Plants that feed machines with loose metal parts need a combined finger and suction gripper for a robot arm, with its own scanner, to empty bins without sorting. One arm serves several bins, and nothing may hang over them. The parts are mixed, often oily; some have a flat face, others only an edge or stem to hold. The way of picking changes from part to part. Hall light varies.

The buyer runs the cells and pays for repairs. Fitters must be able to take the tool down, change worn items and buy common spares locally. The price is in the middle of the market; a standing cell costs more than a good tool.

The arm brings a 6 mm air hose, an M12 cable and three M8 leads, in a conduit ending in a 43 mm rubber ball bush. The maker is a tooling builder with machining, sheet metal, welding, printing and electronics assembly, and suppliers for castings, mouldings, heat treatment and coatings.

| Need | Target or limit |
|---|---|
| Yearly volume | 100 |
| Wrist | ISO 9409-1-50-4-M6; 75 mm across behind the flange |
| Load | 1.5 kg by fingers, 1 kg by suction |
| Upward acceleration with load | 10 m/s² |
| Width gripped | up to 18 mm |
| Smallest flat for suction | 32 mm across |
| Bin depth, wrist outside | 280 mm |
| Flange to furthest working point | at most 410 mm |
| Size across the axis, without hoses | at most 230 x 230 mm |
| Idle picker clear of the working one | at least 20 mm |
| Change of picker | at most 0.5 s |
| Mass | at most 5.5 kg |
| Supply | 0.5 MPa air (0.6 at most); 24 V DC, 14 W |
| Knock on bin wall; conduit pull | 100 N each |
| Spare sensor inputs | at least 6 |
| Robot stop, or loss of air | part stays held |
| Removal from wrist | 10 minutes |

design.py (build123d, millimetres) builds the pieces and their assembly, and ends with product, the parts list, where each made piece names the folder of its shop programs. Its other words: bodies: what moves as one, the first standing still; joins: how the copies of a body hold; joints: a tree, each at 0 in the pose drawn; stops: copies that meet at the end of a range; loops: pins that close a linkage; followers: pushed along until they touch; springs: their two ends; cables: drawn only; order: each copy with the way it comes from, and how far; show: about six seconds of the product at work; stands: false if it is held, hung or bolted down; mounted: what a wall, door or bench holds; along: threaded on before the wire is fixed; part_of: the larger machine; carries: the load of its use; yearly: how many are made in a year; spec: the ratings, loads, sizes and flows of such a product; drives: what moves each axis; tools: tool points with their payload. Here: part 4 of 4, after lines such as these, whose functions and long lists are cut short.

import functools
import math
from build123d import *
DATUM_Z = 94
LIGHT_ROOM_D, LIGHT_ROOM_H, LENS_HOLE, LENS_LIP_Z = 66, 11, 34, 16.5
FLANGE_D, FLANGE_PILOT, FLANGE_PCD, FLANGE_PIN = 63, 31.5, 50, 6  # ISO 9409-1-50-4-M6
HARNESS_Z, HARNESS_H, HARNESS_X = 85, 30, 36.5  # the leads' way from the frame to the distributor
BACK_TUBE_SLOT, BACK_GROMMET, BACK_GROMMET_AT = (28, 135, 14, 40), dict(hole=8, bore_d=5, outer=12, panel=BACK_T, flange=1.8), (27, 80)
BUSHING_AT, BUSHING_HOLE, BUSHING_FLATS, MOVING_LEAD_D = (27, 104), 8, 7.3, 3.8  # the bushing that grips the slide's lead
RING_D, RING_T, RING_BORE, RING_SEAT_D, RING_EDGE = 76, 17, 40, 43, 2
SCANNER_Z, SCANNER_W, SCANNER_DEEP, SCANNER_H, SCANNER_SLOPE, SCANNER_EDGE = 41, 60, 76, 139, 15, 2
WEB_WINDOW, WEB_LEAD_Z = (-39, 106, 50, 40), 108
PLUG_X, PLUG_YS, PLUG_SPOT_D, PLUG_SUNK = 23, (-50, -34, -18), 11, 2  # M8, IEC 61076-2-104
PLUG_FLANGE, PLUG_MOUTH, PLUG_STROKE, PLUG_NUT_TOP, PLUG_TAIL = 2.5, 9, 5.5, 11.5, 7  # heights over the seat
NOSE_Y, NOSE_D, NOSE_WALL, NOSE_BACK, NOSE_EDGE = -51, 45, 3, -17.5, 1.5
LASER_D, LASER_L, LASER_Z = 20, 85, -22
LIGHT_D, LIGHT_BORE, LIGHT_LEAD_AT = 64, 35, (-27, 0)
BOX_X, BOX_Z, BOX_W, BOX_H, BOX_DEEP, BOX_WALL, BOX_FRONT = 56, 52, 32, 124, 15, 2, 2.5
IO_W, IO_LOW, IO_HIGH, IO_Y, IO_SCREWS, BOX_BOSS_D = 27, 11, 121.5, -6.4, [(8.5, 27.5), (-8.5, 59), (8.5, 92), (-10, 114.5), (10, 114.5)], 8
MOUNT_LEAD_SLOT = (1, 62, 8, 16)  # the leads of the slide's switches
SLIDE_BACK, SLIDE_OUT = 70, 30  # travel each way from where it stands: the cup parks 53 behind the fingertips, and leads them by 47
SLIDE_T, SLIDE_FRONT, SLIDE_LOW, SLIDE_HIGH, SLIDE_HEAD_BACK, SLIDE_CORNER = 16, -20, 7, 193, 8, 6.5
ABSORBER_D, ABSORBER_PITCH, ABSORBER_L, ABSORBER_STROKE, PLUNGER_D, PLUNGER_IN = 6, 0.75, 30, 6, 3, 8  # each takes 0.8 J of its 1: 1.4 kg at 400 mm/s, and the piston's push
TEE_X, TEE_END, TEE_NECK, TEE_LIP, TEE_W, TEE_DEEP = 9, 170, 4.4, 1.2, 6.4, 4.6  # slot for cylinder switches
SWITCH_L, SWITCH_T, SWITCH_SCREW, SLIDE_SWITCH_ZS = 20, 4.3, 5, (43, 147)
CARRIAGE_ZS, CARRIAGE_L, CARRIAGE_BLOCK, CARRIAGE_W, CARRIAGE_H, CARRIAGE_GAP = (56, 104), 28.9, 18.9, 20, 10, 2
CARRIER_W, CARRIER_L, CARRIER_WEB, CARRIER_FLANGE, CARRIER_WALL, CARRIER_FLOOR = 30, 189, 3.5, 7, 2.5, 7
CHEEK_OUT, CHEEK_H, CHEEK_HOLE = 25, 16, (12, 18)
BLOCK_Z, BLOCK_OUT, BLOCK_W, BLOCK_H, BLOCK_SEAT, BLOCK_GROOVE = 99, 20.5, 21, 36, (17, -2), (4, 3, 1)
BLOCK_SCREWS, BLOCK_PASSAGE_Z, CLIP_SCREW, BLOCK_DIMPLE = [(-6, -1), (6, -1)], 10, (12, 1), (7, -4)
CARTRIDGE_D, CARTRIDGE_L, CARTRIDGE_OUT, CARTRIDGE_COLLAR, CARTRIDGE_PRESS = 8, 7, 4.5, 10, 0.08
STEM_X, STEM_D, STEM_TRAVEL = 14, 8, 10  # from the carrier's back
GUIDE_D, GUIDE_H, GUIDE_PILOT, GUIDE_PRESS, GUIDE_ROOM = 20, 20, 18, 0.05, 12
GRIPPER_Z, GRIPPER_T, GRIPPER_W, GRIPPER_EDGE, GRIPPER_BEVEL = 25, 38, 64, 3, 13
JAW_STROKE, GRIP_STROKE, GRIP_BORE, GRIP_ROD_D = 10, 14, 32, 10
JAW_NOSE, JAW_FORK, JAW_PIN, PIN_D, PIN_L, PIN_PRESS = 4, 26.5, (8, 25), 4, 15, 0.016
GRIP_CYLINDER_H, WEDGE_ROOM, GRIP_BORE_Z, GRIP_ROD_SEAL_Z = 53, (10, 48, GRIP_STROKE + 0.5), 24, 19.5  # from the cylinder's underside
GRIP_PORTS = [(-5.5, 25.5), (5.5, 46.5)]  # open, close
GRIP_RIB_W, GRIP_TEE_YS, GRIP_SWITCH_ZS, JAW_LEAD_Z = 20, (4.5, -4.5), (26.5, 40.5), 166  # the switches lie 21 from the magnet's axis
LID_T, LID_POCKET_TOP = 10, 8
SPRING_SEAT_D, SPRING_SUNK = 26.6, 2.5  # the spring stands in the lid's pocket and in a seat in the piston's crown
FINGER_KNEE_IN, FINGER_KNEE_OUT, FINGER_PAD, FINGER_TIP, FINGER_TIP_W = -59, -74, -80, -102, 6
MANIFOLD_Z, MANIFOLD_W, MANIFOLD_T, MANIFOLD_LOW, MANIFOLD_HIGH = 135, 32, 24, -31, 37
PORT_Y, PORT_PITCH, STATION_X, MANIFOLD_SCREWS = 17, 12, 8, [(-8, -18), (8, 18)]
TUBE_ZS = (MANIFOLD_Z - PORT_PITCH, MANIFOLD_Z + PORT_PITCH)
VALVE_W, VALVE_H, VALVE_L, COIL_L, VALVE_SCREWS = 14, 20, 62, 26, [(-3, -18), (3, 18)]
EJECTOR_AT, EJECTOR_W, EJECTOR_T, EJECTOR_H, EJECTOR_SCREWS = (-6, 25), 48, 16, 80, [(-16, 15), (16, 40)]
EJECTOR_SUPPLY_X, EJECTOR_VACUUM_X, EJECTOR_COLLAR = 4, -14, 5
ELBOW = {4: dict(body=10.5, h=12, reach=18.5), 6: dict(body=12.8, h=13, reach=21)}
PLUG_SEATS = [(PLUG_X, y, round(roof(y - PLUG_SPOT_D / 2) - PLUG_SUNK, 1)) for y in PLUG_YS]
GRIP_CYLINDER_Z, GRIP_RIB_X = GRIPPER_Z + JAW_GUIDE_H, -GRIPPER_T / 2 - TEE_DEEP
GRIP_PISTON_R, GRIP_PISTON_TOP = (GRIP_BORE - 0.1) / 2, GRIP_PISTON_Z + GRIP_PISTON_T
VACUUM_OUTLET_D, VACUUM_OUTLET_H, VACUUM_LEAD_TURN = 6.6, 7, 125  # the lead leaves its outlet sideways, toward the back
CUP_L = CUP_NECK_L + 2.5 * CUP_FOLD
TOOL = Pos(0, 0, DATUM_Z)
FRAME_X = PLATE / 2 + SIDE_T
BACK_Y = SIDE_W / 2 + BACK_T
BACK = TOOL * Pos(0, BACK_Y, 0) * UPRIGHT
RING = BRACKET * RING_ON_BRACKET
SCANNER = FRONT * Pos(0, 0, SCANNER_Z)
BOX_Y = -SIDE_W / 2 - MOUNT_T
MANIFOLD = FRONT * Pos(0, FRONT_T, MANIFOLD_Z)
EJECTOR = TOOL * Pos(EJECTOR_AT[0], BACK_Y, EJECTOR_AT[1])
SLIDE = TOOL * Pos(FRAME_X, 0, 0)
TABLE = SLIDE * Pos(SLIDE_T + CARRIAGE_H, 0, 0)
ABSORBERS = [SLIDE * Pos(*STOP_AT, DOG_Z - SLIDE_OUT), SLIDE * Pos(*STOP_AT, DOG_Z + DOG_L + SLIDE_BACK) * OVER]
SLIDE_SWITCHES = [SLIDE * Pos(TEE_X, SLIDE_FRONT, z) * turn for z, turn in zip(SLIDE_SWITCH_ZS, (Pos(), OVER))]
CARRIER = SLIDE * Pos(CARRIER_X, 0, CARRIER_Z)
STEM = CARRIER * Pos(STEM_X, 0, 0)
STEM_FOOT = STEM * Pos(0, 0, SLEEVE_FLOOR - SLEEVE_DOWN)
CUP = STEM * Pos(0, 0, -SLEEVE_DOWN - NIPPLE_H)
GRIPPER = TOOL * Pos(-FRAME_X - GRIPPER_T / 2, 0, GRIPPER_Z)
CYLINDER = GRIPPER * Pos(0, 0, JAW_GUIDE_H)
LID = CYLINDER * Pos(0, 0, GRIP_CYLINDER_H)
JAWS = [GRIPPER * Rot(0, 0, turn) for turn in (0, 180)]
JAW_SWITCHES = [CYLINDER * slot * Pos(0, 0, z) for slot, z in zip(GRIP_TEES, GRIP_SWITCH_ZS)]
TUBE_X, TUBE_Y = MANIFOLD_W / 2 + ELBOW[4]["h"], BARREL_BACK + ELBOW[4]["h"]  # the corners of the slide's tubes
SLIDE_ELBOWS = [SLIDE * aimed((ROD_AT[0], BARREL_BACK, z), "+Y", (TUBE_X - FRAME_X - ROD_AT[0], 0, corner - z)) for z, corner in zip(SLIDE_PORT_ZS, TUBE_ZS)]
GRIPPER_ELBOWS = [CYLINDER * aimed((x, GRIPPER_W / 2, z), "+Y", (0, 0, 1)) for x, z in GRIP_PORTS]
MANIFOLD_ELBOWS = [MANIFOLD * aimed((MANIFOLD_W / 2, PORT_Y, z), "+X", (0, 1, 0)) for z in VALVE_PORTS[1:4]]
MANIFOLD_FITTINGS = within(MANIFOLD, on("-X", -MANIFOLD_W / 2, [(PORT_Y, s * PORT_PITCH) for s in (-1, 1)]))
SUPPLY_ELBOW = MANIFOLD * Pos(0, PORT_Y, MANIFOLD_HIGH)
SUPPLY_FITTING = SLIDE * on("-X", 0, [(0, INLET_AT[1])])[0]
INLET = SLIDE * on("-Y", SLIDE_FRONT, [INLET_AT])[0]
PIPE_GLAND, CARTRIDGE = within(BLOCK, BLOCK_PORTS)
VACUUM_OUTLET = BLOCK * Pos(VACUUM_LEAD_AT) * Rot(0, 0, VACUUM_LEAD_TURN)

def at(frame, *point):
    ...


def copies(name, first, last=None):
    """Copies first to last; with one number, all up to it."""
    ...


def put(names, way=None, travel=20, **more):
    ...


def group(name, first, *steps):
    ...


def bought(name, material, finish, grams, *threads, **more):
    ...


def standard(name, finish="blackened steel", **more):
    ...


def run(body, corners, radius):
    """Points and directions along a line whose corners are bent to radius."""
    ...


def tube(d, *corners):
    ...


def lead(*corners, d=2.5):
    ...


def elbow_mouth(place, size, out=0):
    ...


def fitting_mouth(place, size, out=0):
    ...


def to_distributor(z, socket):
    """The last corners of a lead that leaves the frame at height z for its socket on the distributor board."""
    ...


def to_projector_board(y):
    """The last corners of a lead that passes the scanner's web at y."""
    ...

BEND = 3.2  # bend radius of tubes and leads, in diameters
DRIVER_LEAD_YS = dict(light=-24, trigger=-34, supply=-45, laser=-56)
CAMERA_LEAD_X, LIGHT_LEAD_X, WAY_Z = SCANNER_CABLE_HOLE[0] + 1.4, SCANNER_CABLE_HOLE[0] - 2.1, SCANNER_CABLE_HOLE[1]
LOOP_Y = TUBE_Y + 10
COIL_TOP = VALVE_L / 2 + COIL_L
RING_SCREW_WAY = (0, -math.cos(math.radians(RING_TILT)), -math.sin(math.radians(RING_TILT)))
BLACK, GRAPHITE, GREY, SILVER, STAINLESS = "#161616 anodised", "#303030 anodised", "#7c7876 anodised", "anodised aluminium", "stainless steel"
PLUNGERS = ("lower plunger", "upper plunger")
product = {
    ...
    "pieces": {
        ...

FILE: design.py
        **{name: standard(size, STAINLESS) for name, size in (
            ("Cover screw", "ISO7380 M4x10"), ("Back plate screw", "ISO7380 M3x8"), ("Clip screw", "ISO7380 M3x5"),
            ("Projector board screw", "ISO7380 M3x5"), ("Ring light screw", "ISO7380 M2.5x6"), ("Distributor board screw", "TAPPING 2.2x6.5"),
            ("Switch set screw", "ISO4026 M2.5x4"), ("Slot cover screw", "TAPPING 2.2x6.5"), ("Oil screw", "ISO7380 M2.5x4"),
            ("Top screw", "ISO4762 M4x16"), ("Distributor screw", "ISO4762 M4x16"), ("Carrier screw", "ISO10642 M4x8"))},
        **{name: standard(size, "steel") for name, size in (
            ("Flange pin", "ISO2338 6x24"), ("Frame dowel", "ISO2338 4x12"), ("Scanner dowel", "ISO2338 4x12"), ("Slide dowel", "ISO2338 4x12"),
            ("Gripper dowel", "ISO2338 4x12"), ("Jaw guide dowel", "ISO2338 3x10"), ("Stem pin", "ISO2338 3x20"))},
        "Jaw pin": bought("hardened dowel pin ISO 8734 4 x 15", "hardened steel", "steel", 1.5),
        **{name: standard(size) for name, size in (
            ("Frame screw", "ISO4762 M4x12"), ("Wall screw", "ISO4762 M3x12"), ("Camera screw", "ISO4762 M3x8"), ("Bracket screw", "ISO7380 M4x8"),
            ("Ring screw", "ISO4762 M4x16"), ("Scanner screw", "ISO4762 M4x12"), ("Optical carrier screw", "ISO7380 M4x10"), ("Laser set screw", "ISO4026 M4x6"),
            ("Distributor plate screw", "ISO10642 M3x10"), ("Manifold screw", "ISO10642 M4x12"), ("Valve screw", "ISO4762 M2.5x25"),
            ("Ejector screw", "ISO4762 M3x20"), ("Slide screw", "ISO4762 M4x16"), ("Rail screw", "ISO4762 M3x8"), ("Table screw", "ISO7380 M3x5"),
            ("End block screw", "ISO10642 M3x12"), ("Dog screw", "ISO10642 M3x12"), ("Switch block screw", "ISO10642 M3x8"), ("Jaw guide screw", "ISO4762 M3x35"), ("Lid screw", "ISO4762 M3x16"), ("Piston screw", "ISO4762 M4x35"),
            ("Nose screw", "ISO7380 M3x8"), ("Finger screw", "ISO4762 M4x16"), ("Gripper screw", "ISO4762 M4x40"))},
    },
    "bodies": {
        "frame": ["Flange adapter-1"],
        "slide": [*copies("Carriage", 2), "Slide table-1", *copies("Table screw", 8), "Oil screw-1", "Table dog-1", *copies("Dog screw", 2), "Dog magnet-1",
                  "Cup carrier-1", *copies("Carrier screw", 5), "End block-1", *copies("End block screw", 2), "Piston rod-1", "Slide piston-1", "Slide piston seal-1",
                  "Switch block-1", *copies("Switch block screw", 2), "Vacuum switch-1", "Spigot seal-1", "Switch clip-1", "Clip screw-1",
                  "Tube cartridge-1", "Pipe gland-1", "Pipe seal-1", "Stem guide-1", "Stem pin-1"],
        "stem": ["Cup stem-1", "Stem pipe-1", "Spring sleeve-1", "Cup nipple-1", "Bellows cup-1"],
        **{name: [copy] for name, copy in zip(PLUNGERS, copies("Absorber plunger", 2))},
        "wedge": ["Wedge-1", "Gripper piston-1", "Gripper piston seal-1", "Piston magnet-1", "Piston screw-1", "Spigot seal-2"],
        "rear jaw": ["Base jaw-1", "Jaw pin-1", "Finger-1", *copies("Centring sleeve", 2), *copies("Finger screw", 2)],
        "front jaw": ["Base jaw-2", "Jaw pin-2", "Finger-2", *copies("Centring sleeve", 3, 4), *copies("Finger screw", 3, 4)],
    },
    # Screws in metal and the piston on its rod take medium threadlocker, and the cup nipple thread sealant; the fittings bring their own sealing rings.
    # Bores, seals and the stem are greased with silicone-free lithium grease. Jaws and wedge take MoS2 grease through the nipple, and the rail oil by the oil screw, each month.
    "joins": [
        *([pin, part, "press"] for pins, part in (
            (["Flange pin-1"], "Flange adapter-1"), (["Frame dowel-1", "Frame dowel-3"], "End plate-1"), (["Frame dowel-2", "Frame dowel-4"], "Top plate-1"),
            (copies("Scanner dowel", 2), "Scanner housing-1"), (copies("Slide dowel", 2), "Slide body-1"), (copies("Gripper dowel", 2), "Gripper cylinder-1"),
            (copies("Jaw guide dowel", 2), "Jaw guide-1"), (["Jaw pin-1"], "Base jaw-1"), (["Jaw pin-2"], "Base jaw-2"), (copies("Clinch nut", 2), "Back plate-1"),
            (["Tube cartridge-1"], "Switch block-1"), (["Stem guide-1"], "Cup carrier-1"), (["Stem pin-1"], "Stem guide-1")) for pin in pins),
        ["Camera window-1", "Window seal-1", "press"], ["Strain relief-1", "Back plate-1", "snap"],
        ["Stem pipe-1", "Cup stem-1", "glue"], ["Pipe gland-1", "Switch block-1", "glue"], ["Lens seal-1", "End plate-1", "glue"],
        ["Scanner panel-1", "Scanner housing-1", "glue"], ["Projector glass-1", "Scanner nose-1", "glue"],
        ["Dog magnet-1", "Table dog-1", "glue"], ["Piston magnet-1", "Gripper piston-1", "glue"], *([pipe, "Distributor housing-1", "glue"] for pipe in copies("Light pipe", 8)),
        # Epoxy seals each socket into the housing, which so takes the plugs' torque and pull.
        *([socket, *join] for socket in ["Trunk socket-1", *copies("Channel socket", 8)] for join in (("Distributor board-1", "solder"), ("Distributor housing-1", "glue"))),
    ],
    "joints": [
        {"name": "suction slide", "type": "slide", "on": "frame", "moves": "slide", "at": at(TABLE, 0, 0, sum(CARRIAGE_ZS) / 2), "axis": [0, 0, -1], "range": [-SLIDE_BACK, SLIDE_OUT]},
        *({"name": name, "type": "slide", "on": "frame", "moves": name, "at": at(place, 0, 0, 0), "axis": [0, 0, s], "range": [0, ABSORBER_STROKE]} for name, place, s in zip(PLUNGERS, ABSORBERS, (-1, 1))),
        {"name": "cup stem", "type": "slide", "on": "slide", "moves": "stem", "at": at(STEM, 0, 0, GUIDE_ROOM), "axis": [0, 0, 1], "range": [0, STEM_TRAVEL]},
        {"name": "gripper", "type": "slide", "on": "frame", "moves": "wedge", "at": at(CYLINDER, 0, 0, GRIP_ROD_SEAL_Z), "axis": [0, 0, 1], "range": [0, GRIP_STROKE]},
        *({"name": name, "type": "slide", "on": "frame", "moves": name, "at": at(jaw, 0, *JAW_PIN), "axis": [0, s, 0], "range": [0, JAW_STROKE]} for name, jaw, s in zip(("rear jaw", "front jaw"), JAWS, (1, -1))),
    ],
    "loops": [{"between": ["wedge", name], "type": "slot", "at": at(jaw, 0, *JAW_PIN), "axis": [1, 0, 0], "along": [0, s * JAW_STROKE, -GRIP_STROKE]} for name, jaw, s in zip(("rear jaw", "front jaw"), JAWS, (1, -1))],
    "followers": [{"joint": name, "between": [copy, "Table dog-1"], "toward": -1} for name, copy in zip(PLUNGERS, copies("Absorber plunger", 2))],
    "stops": [
        {"joint": "suction slide", "at": SLIDE_OUT, "between": ["Table dog-1", "Shock absorber-1"]},
        {"joint": "suction slide", "at": -SLIDE_BACK, "between": ["Table dog-1", "Shock absorber-2"]},
        {"joint": "cup stem", "at": 0, "between": ["Cup stem-1", "Stem guide-1"]},
        {"joint": "cup stem", "at": STEM_TRAVEL, "between": ["Spring sleeve-1", "Stem guide-1"]},
        {"joint": "gripper", "at": 0, "between": ["Finger-1", "Finger-2"]},
        {"joint": "gripper", "at": GRIP_STROKE, "between": ["Gripper piston-1", "Gripper lid-1"]},
    ],
    "springs": [
        {"copy": "Stem spring-1", "from": ["stem", at(STEM_FOOT, 0, 0, 0)], "to": ["slide", at(STEM, 0, 0, GUIDE_ROOM)]},
        {"copy": "Gripper spring-1", "from": ["wedge", at(CYLINDER, 0, 0, GRIP_PISTON_TOP - SPRING_SUNK)], "to": ["frame", at(LID, 0, 0, LID_POCKET_TOP)]},
    ],
    # At 0.5 MPa: rated is the force on the rod's side less friction, peak that on the whole piston.
    # At its rated force the gripper puts 190 N on each jaw, and 115 N on each fingertip after the guides' friction (0.15): oily pads (0.2) hold 46 N.
    # The cup holds 31 N at the ejector's -84 kPa; the shock absorbers stop the slide with 13 m/s2, at which 1 kg asks 23 N.
    "drives": [
        {"joint": "suction slide", "by": ["Slide body-1", "Slide piston-1"], "rated": 68, "peak": 100, "speed": 400},
        {"joint": "gripper", "by": ["Gripper cylinder-1", "Gripper piston-1"], "rated": 320, "peak": 400, "speed": 140},
    ],
    "tools": [
        {"on": "Bellows cup-1", "at": at(CUP, 0, 0, -CUP_L), "payload_kg": 1},
        {"on": "Finger-1", "at": at(GRIPPER, 0, 0, (FINGER_PAD + FINGER_TIP) / 2), "payload_kg": 1.5},
    ],
    # Air, 0.5 MPa (0.6 at most): the G1/8 inlet feeds the manifold, its two valves (left: jaws, 5/2; right: slide, 5/3) and the ejector.
    #   The jaws' valve stays as last switched; the slide's has a closed centre. The flow controls on the barrel set the slide's speed.
    # The distributor is an IO-Link hub. Its M12 connector brings two rails from the arm, each fused at 1 A:
    # 24 V, 0.1 A on pin 1 for its logic and 13 inputs: jaws closed, jaws open, vacuum, slide out and slide back, 10 mA each by its own socket behind the board, and the eight spare M8 sockets.
    # 24 V, 0.3 A on pin 2 for its six outputs of 67 mA: jaws open and shut, slide out and back, vacuum off and release; one socket for each valve and one for the ejector.
    #   The robot's stop cuts pin 2: the jaws' valve stays as last switched, so live air keeps the grip; the slide's centres, so the slide stands where it is; and the ejector sucks on.
    #   Without air, the spring alone presses the jaws, too weakly for heavy, oily parts; the ejector's check valve keeps the vacuum for as long as the cup is tight.
    # 24 V, 0.2 A at the scanner's front connector: the projector board, which switches the ring light (24 V, 40 mA) and makes 5 V, 0.12 A for the laser.
    # The middle connector brings the two triggers; the rear one the camera's 24 V, 0.1 A and its data. Their plugs' leads belong to the arm, and rise through the ring.
    # The vacuum tube and the vacuum switch's lead hang free behind the slide, in loops that are long enough for its whole stroke.
    "cables": [
        tube(6, fitting_mouth(SUPPLY_FITTING, 6), elbow_mouth(SUPPLY_ELBOW, 6)),
        tube(4, elbow_mouth(MANIFOLD_ELBOWS[1], 4), at(TOOL, TUBE_X, BACK_Y + EJECTOR_T / 2, MANIFOLD_Z), at(EJECTOR, EJECTOR_SUPPLY_X, EJECTOR_T / 2, MANIFOLD_Z - EJECTOR_AT[1]), at(EJECTOR, EJECTOR_SUPPLY_X, EJECTOR_T / 2, EJECTOR_H + EJECTOR_COLLAR)),
        *(tube(4, elbow_mouth(start, 4), at(TOOL, TUBE_X, TUBE_Y, z), elbow_mouth(end, 4)) for start, z, end in zip(MANIFOLD_ELBOWS[::2], TUBE_ZS, SLIDE_ELBOWS)),
        *(tube(4, fitting_mouth(start, 4), at(CYLINDER, x, 0, z - GRIP_CYLINDER_Z), at(CYLINDER, x, GRIPPER_W / 2 + ELBOW[4]["h"], z - GRIP_CYLINDER_Z), elbow_mouth(end, 4))
          for start, z, (x, _), end in zip(MANIFOLD_FITTINGS, TUBE_ZS, GRIP_PORTS, GRIPPER_ELBOWS)),
        {"d": 4, "finish": "black plastic", "through": [
            ["frame", at(EJECTOR, EJECTOR_VACUUM_X, EJECTOR_T / 2, EJECTOR_H + EJECTOR_COLLAR), [0, 0, 1]],
            ["frame", at(TOOL, -13, TUBE_Y - 4, 150), [0.4, 0.3, 0.85]], ["frame", at(TOOL, 22, LOOP_Y + 4, 168), [0.9, 0.3, -0.3]],
            ["slide", at(TOOL, 82, 37, BLOCK_Z + BLOCK_PASSAGE_Z + 6), [0.55, -0.7, -0.45]], ["slide", at(CARTRIDGE, 0, 0, CARTRIDGE_OUT), [0, -1, 0]]]},
        *(lead(at(MANIFOLD, s * STATION_X, MANIFOLD_T + VALVE_H / 2, COIL_TOP), at(MANIFOLD, s * STATION_X, MANIFOLD_T + VALVE_H / 2, top - MANIFOLD_Z), at(TOOL, HARNESS_X, y, top), at(TOOL, HARNESS_X, y, z), *to_distributor(z, socket))
          for s, top, y, z, socket in ((1, 202, 12, 92, 4), (-1, 207, 17, 88, 3))),
        lead(at(EJECTOR, EJECTOR_W / 2, EJECTOR_T - 4, BACK_GROMMET_AT[1] - EJECTOR_AT[1]), at(BACK, *BACK_GROMMET_AT, 4 - EJECTOR_T), at(BACK, *BACK_GROMMET_AT, 12), at(TOOL, HARNESS_X, 0, 83), *to_distributor(83, 2)),
        {"d": MOVING_LEAD_D, "finish": "black rubber", "through": [
            *run("frame", [*to_distributor(96, 5)[::-1], at(TOOL, HARNESS_X, -12, 96), at(BACK, *BUSHING_AT, 18), at(TOOL, BUSHING_AT[0], LOOP_Y, BUSHING_AT[1]), at(TOOL, BUSHING_AT[0], LOOP_Y, 130)], BEND * MOVING_LEAD_D),
            ["frame", at(TOOL, 50, LOOP_Y - 10, 172), [0.85, -0.3, -0.4]],
            *run("slide", [at(VACUUM_OUTLET, 25, 0, 0), at(VACUUM_OUTLET, VACUUM_OUTLET_D / 2, 0, 0)], 0)]},
        *(lead(at(switch, 0, SWITCH_T / 2, SWITCH_L), [*at(switch, 0, SWITCH_T / 2, 0)[:2], DATUM_Z + TUBE_ZS[1] - 12], at(TOOL, -FRAME_X - 12, y, JAW_LEAD_Z), at(TOOL, x, y, JAW_LEAD_Z),
               at(TOOL, x, back, JAW_LEAD_Z), at(TOOL, x, back, z), at(TOOL, HARNESS_X, back, z), *to_distributor(z, socket))
          for switch, x, y, back, z, socket in zip(JAW_SWITCHES, (-30, -26), (2, -2), (20, 24), (77, 73), (1, 0))),
        *(lead(at(switch, 0, SWITCH_T / 2, SWITCH_L), at(SLIDE, TEE_X, SLIDE_FRONT + SWITCH_T / 2, z), at(SLIDE, TEE_X, BOX_Y + IO_Y + 4, z))
          for switch, z in zip(SLIDE_SWITCHES, (BOX_Z + MOUNT_LEAD_SLOT[1] - 4, BOX_Z + MOUNT_LEAD_SLOT[1] + 4))),
        lead(at(TOOL, CAMERA_LEAD_X, -2, SCANNER_Z + WAY_Z), at(SCANNER, CAMERA_LEAD_X, -21, WAY_Z), at(SCANNER, CAMERA_LEAD_X, -21, 85), at(SCANNER, PLUG_X, PLUG_YS[2], 120),
             at(SCANNER, *PLUG_SEATS[2][:2], PLUG_SEATS[2][2] - PLUG_TAIL), d=4),
        lead(at(TOOL, *LIGHT_LEAD_AT, LIGHT_ROOM_H), at(TOOL, *LIGHT_LEAD_AT, 30), at(TOOL, LIGHT_LEAD_AT[0], -6, 50), at(TOOL, LIGHT_LEAD_AT[0], -6, SCANNER_Z + WAY_Z), at(TOOL, LIGHT_LEAD_X, -6, SCANNER_Z + WAY_Z),
             at(SCANNER, LIGHT_LEAD_X, DRIVER_LEAD_YS["light"], WAY_Z), at(SCANNER, LIGHT_LEAD_X, DRIVER_LEAD_YS["light"], WEB_LEAD_Z), *to_projector_board(DRIVER_LEAD_YS["light"])),
        lead(at(SCANNER, 0, NOSE_Y, LASER_Z + LASER_L), at(SCANNER, 0, NOSE_Y, 75), at(SCANNER, 0, DRIVER_LEAD_YS["laser"], WEB_LEAD_Z), *to_projector_board(DRIVER_LEAD_YS["laser"])),
        *(lead(at(SCANNER, x, y, z - PLUG_TAIL), at(SCANNER, x, y, WEB_LEAD_Z), at(SCANNER, 0, DRIVER_LEAD_YS[name], WEB_LEAD_Z), *to_projector_board(DRIVER_LEAD_YS[name]))
          for (x, y, z), name in zip(PLUG_SEATS, ("supply", "trigger"))),
    ],
    # Adapter and top plate go onto the wrist first, with a straight driver. The tool is built on the bench, piped and wired before its back plate and covers go on,
    # and then pushed up onto the top plate, where six screws hold it from outside.
    # The short supply tube stands in the slide's fitting, and enters the manifold's elbow as the slide's body goes on.
    "order": [
        put("Flange adapter-1"), put("Flange pin-1", "-Z", 30), put("Top plate-1", "-Z"), put(copies("Flange screw", 4), "-Z", 30), put("Frame dowel-2", "+X"), put("Frame dowel-4", "-X"),
        put("Ring bracket-1", "-Y"), put(copies("Bracket screw", 2), "-Y"), put("Conduit ring-1", RING_SCREW_WAY), put(copies("Ring screw", 2), RING_SCREW_WAY, 95),
        group("scanner", "Scanner housing-1",
              put(copies("Scanner dowel", 2), "+Y"), put(copies("Scanner connector", 3), "+Z"), put("Optical carrier-1", "+X", 50), put(copies("Optical carrier screw", 3), "-X", 30),
              put("Grid laser-1", "-Z", 70), put(copies("Laser set screw", 2), "+X", 25), put(copies("Standoff", 4), "-X"), put("Projector board-1", "-X"),
              put(copies("Projector board screw", 4), "-X"), put("Scanner nose-1", "-Z", 30), put(copies("Nose screw", 4), "-Z", 50), put("Projector glass-1", "-Z", 10),
              put("Scanner panel-1", "-Y", 10)),
        group("valves", "Manifold-1",
              put(["Jaw valve-1", "Slide valve-1"], "+Y"), put(copies("Valve screw", 4), "+Y", 30), put(copies("Manifold elbow", 3), "+X"), put(copies("Manifold fitting", 2), "-X"),
              put(copies("Silencer", 2), "+X", 25), put(copies("Silencer", 3, 4), "-X", 25), put("Supply elbow-1", "+Z", 30)),
        group("core", "Front plate-1",
              put("Scanner grommet-1", "+Y", 10), put("Camera-1", "+Y"), put(copies("Camera screw", 4), "-Y"), put("@valves", "+Y", 40), put(copies("Manifold screw", 2), "-Y"),
              put("@scanner", "-Y"), put(copies("Scanner screw", 4), "+Y", 60)),
        group("end", "End plate-1",
              put("Frame dowel-1", "+X"), put("Frame dowel-3", "-X"), put("Ring light board-1", "-Z"), put(copies("Ring light screw", 4), "-Z"), put("Window seal-1", "-Z", 10), put("Camera window-1", "-Z", 10),
              put("Lens seal-1", "+Z", 10)),
        group("side", "Side plate-2", put(copies("Side grommet", 3), "-X", 15)),
        group("back", "Back plate-1",
              put(copies("Clinch nut", 2), "-Y", 10), put("Back grommet-1", "+Y", 10), put("Strain relief-1", "+Y", 15), put("Vacuum ejector-1", "+Y"), put(copies("Ejector screw", 2), "+Y", 25)),
        group("gland", "Rod gland-1", put("Closure seal-2", "+Z", 10), put("Rod seal-1", "+Z", 10)),
        group("slide piston", "Piston rod-1", put("@gland", "-Z", 110), put("Slide piston-1", "-Z"), put("Slide piston seal-1", "-Z")),
        group("cap", "Slide cap-1", put("Closure seal-1", "-Z", 10)),
        group("cylinder", "Slide body-1",
              put("@slide piston", "+Z", 160), put("Circlip-2", "+Z", 60), put("@cap", "-Z", 20), put("Circlip-1", "-Z", 20),
              put("Air inlet-1", "-Y"), put("Supply fitting-1", "-X"), put(copies("Slide dowel", 2), "-X"),
              put("Slide switch-2", "-Z", 150), put("Slide switch-1", "-Z", 65), put(copies("Switch set screw", 2), "-Y", 10), put("Slot cover-1", "-Z", 45), put("Slot cover screw-1", "-Y", 10),
              put(["Shock absorber-1", "Absorber plunger-1"], "-Z", 45), put("Lock nut-1", "-Z"), put(["Shock absorber-2", "Absorber plunger-2"], "+Z", 45), put("Lock nut-2", "+Z")),
        group("table", "Slide table-1",
              put("Table dog-1", "-X"), put(copies("Dog screw", 2), "+X"), put("Dog magnet-1", "-X", 10), put("Oil screw-1", "-Y", 10), put("End block-1", "-X"), put(copies("End block screw", 2), "+X")),

        group("switch block", "Switch block-1",
              put("Pipe seal-1", "-Z", 10), put("Pipe gland-1", "-Z"), put("Tube cartridge-1", "+Y"), put("Spigot seal-1", "+X", 10), put("Vacuum switch-1", "+X"), put("Switch clip-1", "-Y"), put("Clip screw-1", "-Y")),
        group("guide", "Stem guide-1", put("Stem pin-1", "+Z")),
        group("stem", "Cup stem-1", put("Stem pipe-1", "+Z")),
        group("carrier", "Cup carrier-1",
              put("@guide", "+Z", 45), put("@stem", "+Z", 60), put("Stem spring-1", "-Z", 45), put("Spring sleeve-1", "-Z", 35), put("Cup nipple-1", "-Z"), put("Bellows cup-1", "-Z"),
              put("@switch block", "+Z", 100), put(copies("Switch block screw", 2), "-X")),
        group("jaws", "Wedge-1", put("Base jaw-1", "+Y", 70), put("Base jaw-2", "-Y", 70), put("Jaw pin-1", "+X", 25), put("Jaw pin-2", "-X", 25)),
        group("gripper piston", "Gripper piston-1", put("Gripper piston seal-1", "+Z", 10), put("Spigot seal-2", "+Z", 10), put("Piston magnet-1", "+Z", 10)),
        group("barrel", "Gripper cylinder-1",
              put("Gripper rod seal-1", "-Z", 25), put("@gripper piston", "+Z", 60), put(copies("Gripper elbow", 2), "+Y"), put(copies("Gripper dowel", 2), "+X")),
        group("lid", "Gripper lid-1", put("Lid seal-1", "-Z", 10)),
        group("gripper", "Jaw guide-1",
              put(copies("Jaw guide dowel", 2), "+Z"), put("Grease nipple-1", "-X"), put("@jaws", "+Z", 65), put("@barrel", "+Z"), put(copies("Jaw guide screw", 4), "-Z", 60), put("Piston screw-1", "+Z", 65),
              put("Gripper spring-1", "+Z", 30), put("@lid", "+Z"), put(copies("Lid screw", 4), "+Z"), put(copies("Jaw switch", 2), "+Z", 45), put(copies("Switch set screw", 3, 4), "-X", 10),
              put(copies("Centring sleeve", 2), "+Y"), put("Finger-1", "+Y"), put(copies("Finger screw", 2), "+Y", 25),
              put(copies("Centring sleeve", 3, 4), "-Y"), put("Finger-2", "-Y"), put(copies("Finger screw", 3, 4), "-Y", 25)),
        group("board", "Distributor board-1", put(["Trunk socket-1", *copies("Channel socket", 8)], "-Y", 10)),
        group("distributor", "Distributor housing-1",
              put(copies("Light pipe", 8), "-Y", 10), put("@board", "+Y", 30), put(copies("Distributor board screw", len(IO_SCREWS)), "+Y"), put(copies("Socket cap", 6), "-Y", 10)),
        group("tool", "Side plate-1",
              put("@core", "-X", 100), put(copies("Wall screw", 3), "+X"), put("@end", "-X", 100), put(copies("Frame screw", 2), "+X"),
              put("@side", "-X"), put(copies("Frame screw", 4, 5), "-X"), put(copies("Wall screw", 4, 6), "-X"),
              put("@cylinder", "+X", 50), put(copies("Slide screw", 4), "+X", 30),
              put(["Rail-1", *copies("Carriage", 2)], "+X"), put([f"Rail screw-{k}" for k in (1, 4, 7, 8, 9)], "+X"),
              put([f"Rail screw-{k}" for k in (2, 3, 5, 6)], "+X", aside={"Carriage-1": [0, 0, 88], "Carriage-2": [0, 0, SLIDE_BACK]}),
              put("@table", "+X", 30), put(copies("Table screw", 8), "+X"), put("@carrier", "+X"), put(copies("Carrier screw", 5), "+X", 35),
              put("@gripper", "-X"), put(copies("Gripper screw", 4), "-X", 45),
              put("Distributor plate-1", "-Y", 15), put(copies("Distributor plate screw", 3), "-Y"), put("@distributor", "-Y"), put(copies("Distributor screw", 2), "-Y"),
              put("@back", "+Y"), put(copies("Back plate screw", 6), "+Y"), put(copies("Flow control", 2), "+Y"),
              put("Right scanner cover-1", "-Y", 90), put(copies("Cover screw", 3), "+X"), put("Left scanner cover-1", "-Y", 90), put(copies("Cover screw", 4, 6), "-X", 12)),
        put("@tool", "-Z", 30), put(["Frame screw-3", *copies("Top screw", 2)], "+X"), put(["Frame screw-6", *copies("Top screw", 3, 4)], "-X"),
        *({"put": [f"Scanner plug-{k}", f"Plug nut-{k}"], "path": [[0, 0, PLUG_STROKE + 0.5], [60, 0, 0]]} for k in (3, 2, 1)),
    ],
    "show": [
        {"move": {"suction slide": -SLIDE_BACK, "gripper": GRIP_STROKE}, "seconds": 0.8},
        {"light": True, "seconds": 0.6},
        {"move": {"suction slide": SLIDE_OUT}, "seconds": 1.2},
        {"move": {"cup stem": STEM_TRAVEL}, "seconds": 0.4},
        {"move": {"cup stem": 0}, "seconds": 0.4},
        {"move": {"suction slide": -SLIDE_BACK}, "seconds": 1.2},
        {"move": {"gripper": 0}, "seconds": 0.5},
        {"move": {"gripper": GRIP_STROKE}, "seconds": 0.5},
        {"move": {"suction slide": 0, "gripper": 0}, "seconds": 0.6},
    ],
    "spec": {
        "grams": 4200,
        "volts": 24,
        "watts": 14,
        "flows": [
            {"of": "air", "bar": 6, "in": fitting_mouth(INLET, 6, -3), "out": fitting_mouth(SUPPLY_FITTING, 6, -3), "bore": 2},
            {"of": "air", "bar": 6, "in": elbow_mouth(SUPPLY_ELBOW, 6, -3), "out": elbow_mouth(MANIFOLD_ELBOWS[1], 4, -3), "bore": 2},
            {"of": "air", "bar": 1, "in": at(CUP, 0, 0, -3), "out": at(CARTRIDGE, 0, 0, 1), "bore": 2},
        ],
        "mates": [["Flange adapter-1", f"PCD {FLANGE_PCD}"]],
        "work": [{"drive": "gripper", "by": "fluid", "out": "rear jaw", "travel": JAW_STROKE, "newtons": 240, "rated": 400}],
        "loads": [
            {"in": "Slide body-1", "bar": 6}, {"in": "Gripper cylinder-1", "bar": 6}, {"in": "Manifold-1", "bar": 6},
            {"on": "Conduit ring-1", "newtons": 100, "way": [0, 0, -1], "at": at(RING, 0, -RING_BORE / 2, RING_T / 2)},  # the conduit's pull
            {"on": "Cup carrier-1", "newtons": 100, "way": [-1, 0, 0], "at": at(CARRIER, CHEEK_OUT, 0, CARRIER_FLOOR / 2)},  # a knock on the bin's wall
            {"on": "Finger-1", "newtons": 190, "way": [0, 1, 0], "at": at(GRIPPER, 0, 0, (FINGER_PAD + FINGER_TIP) / 2)},
        ],
    },
}
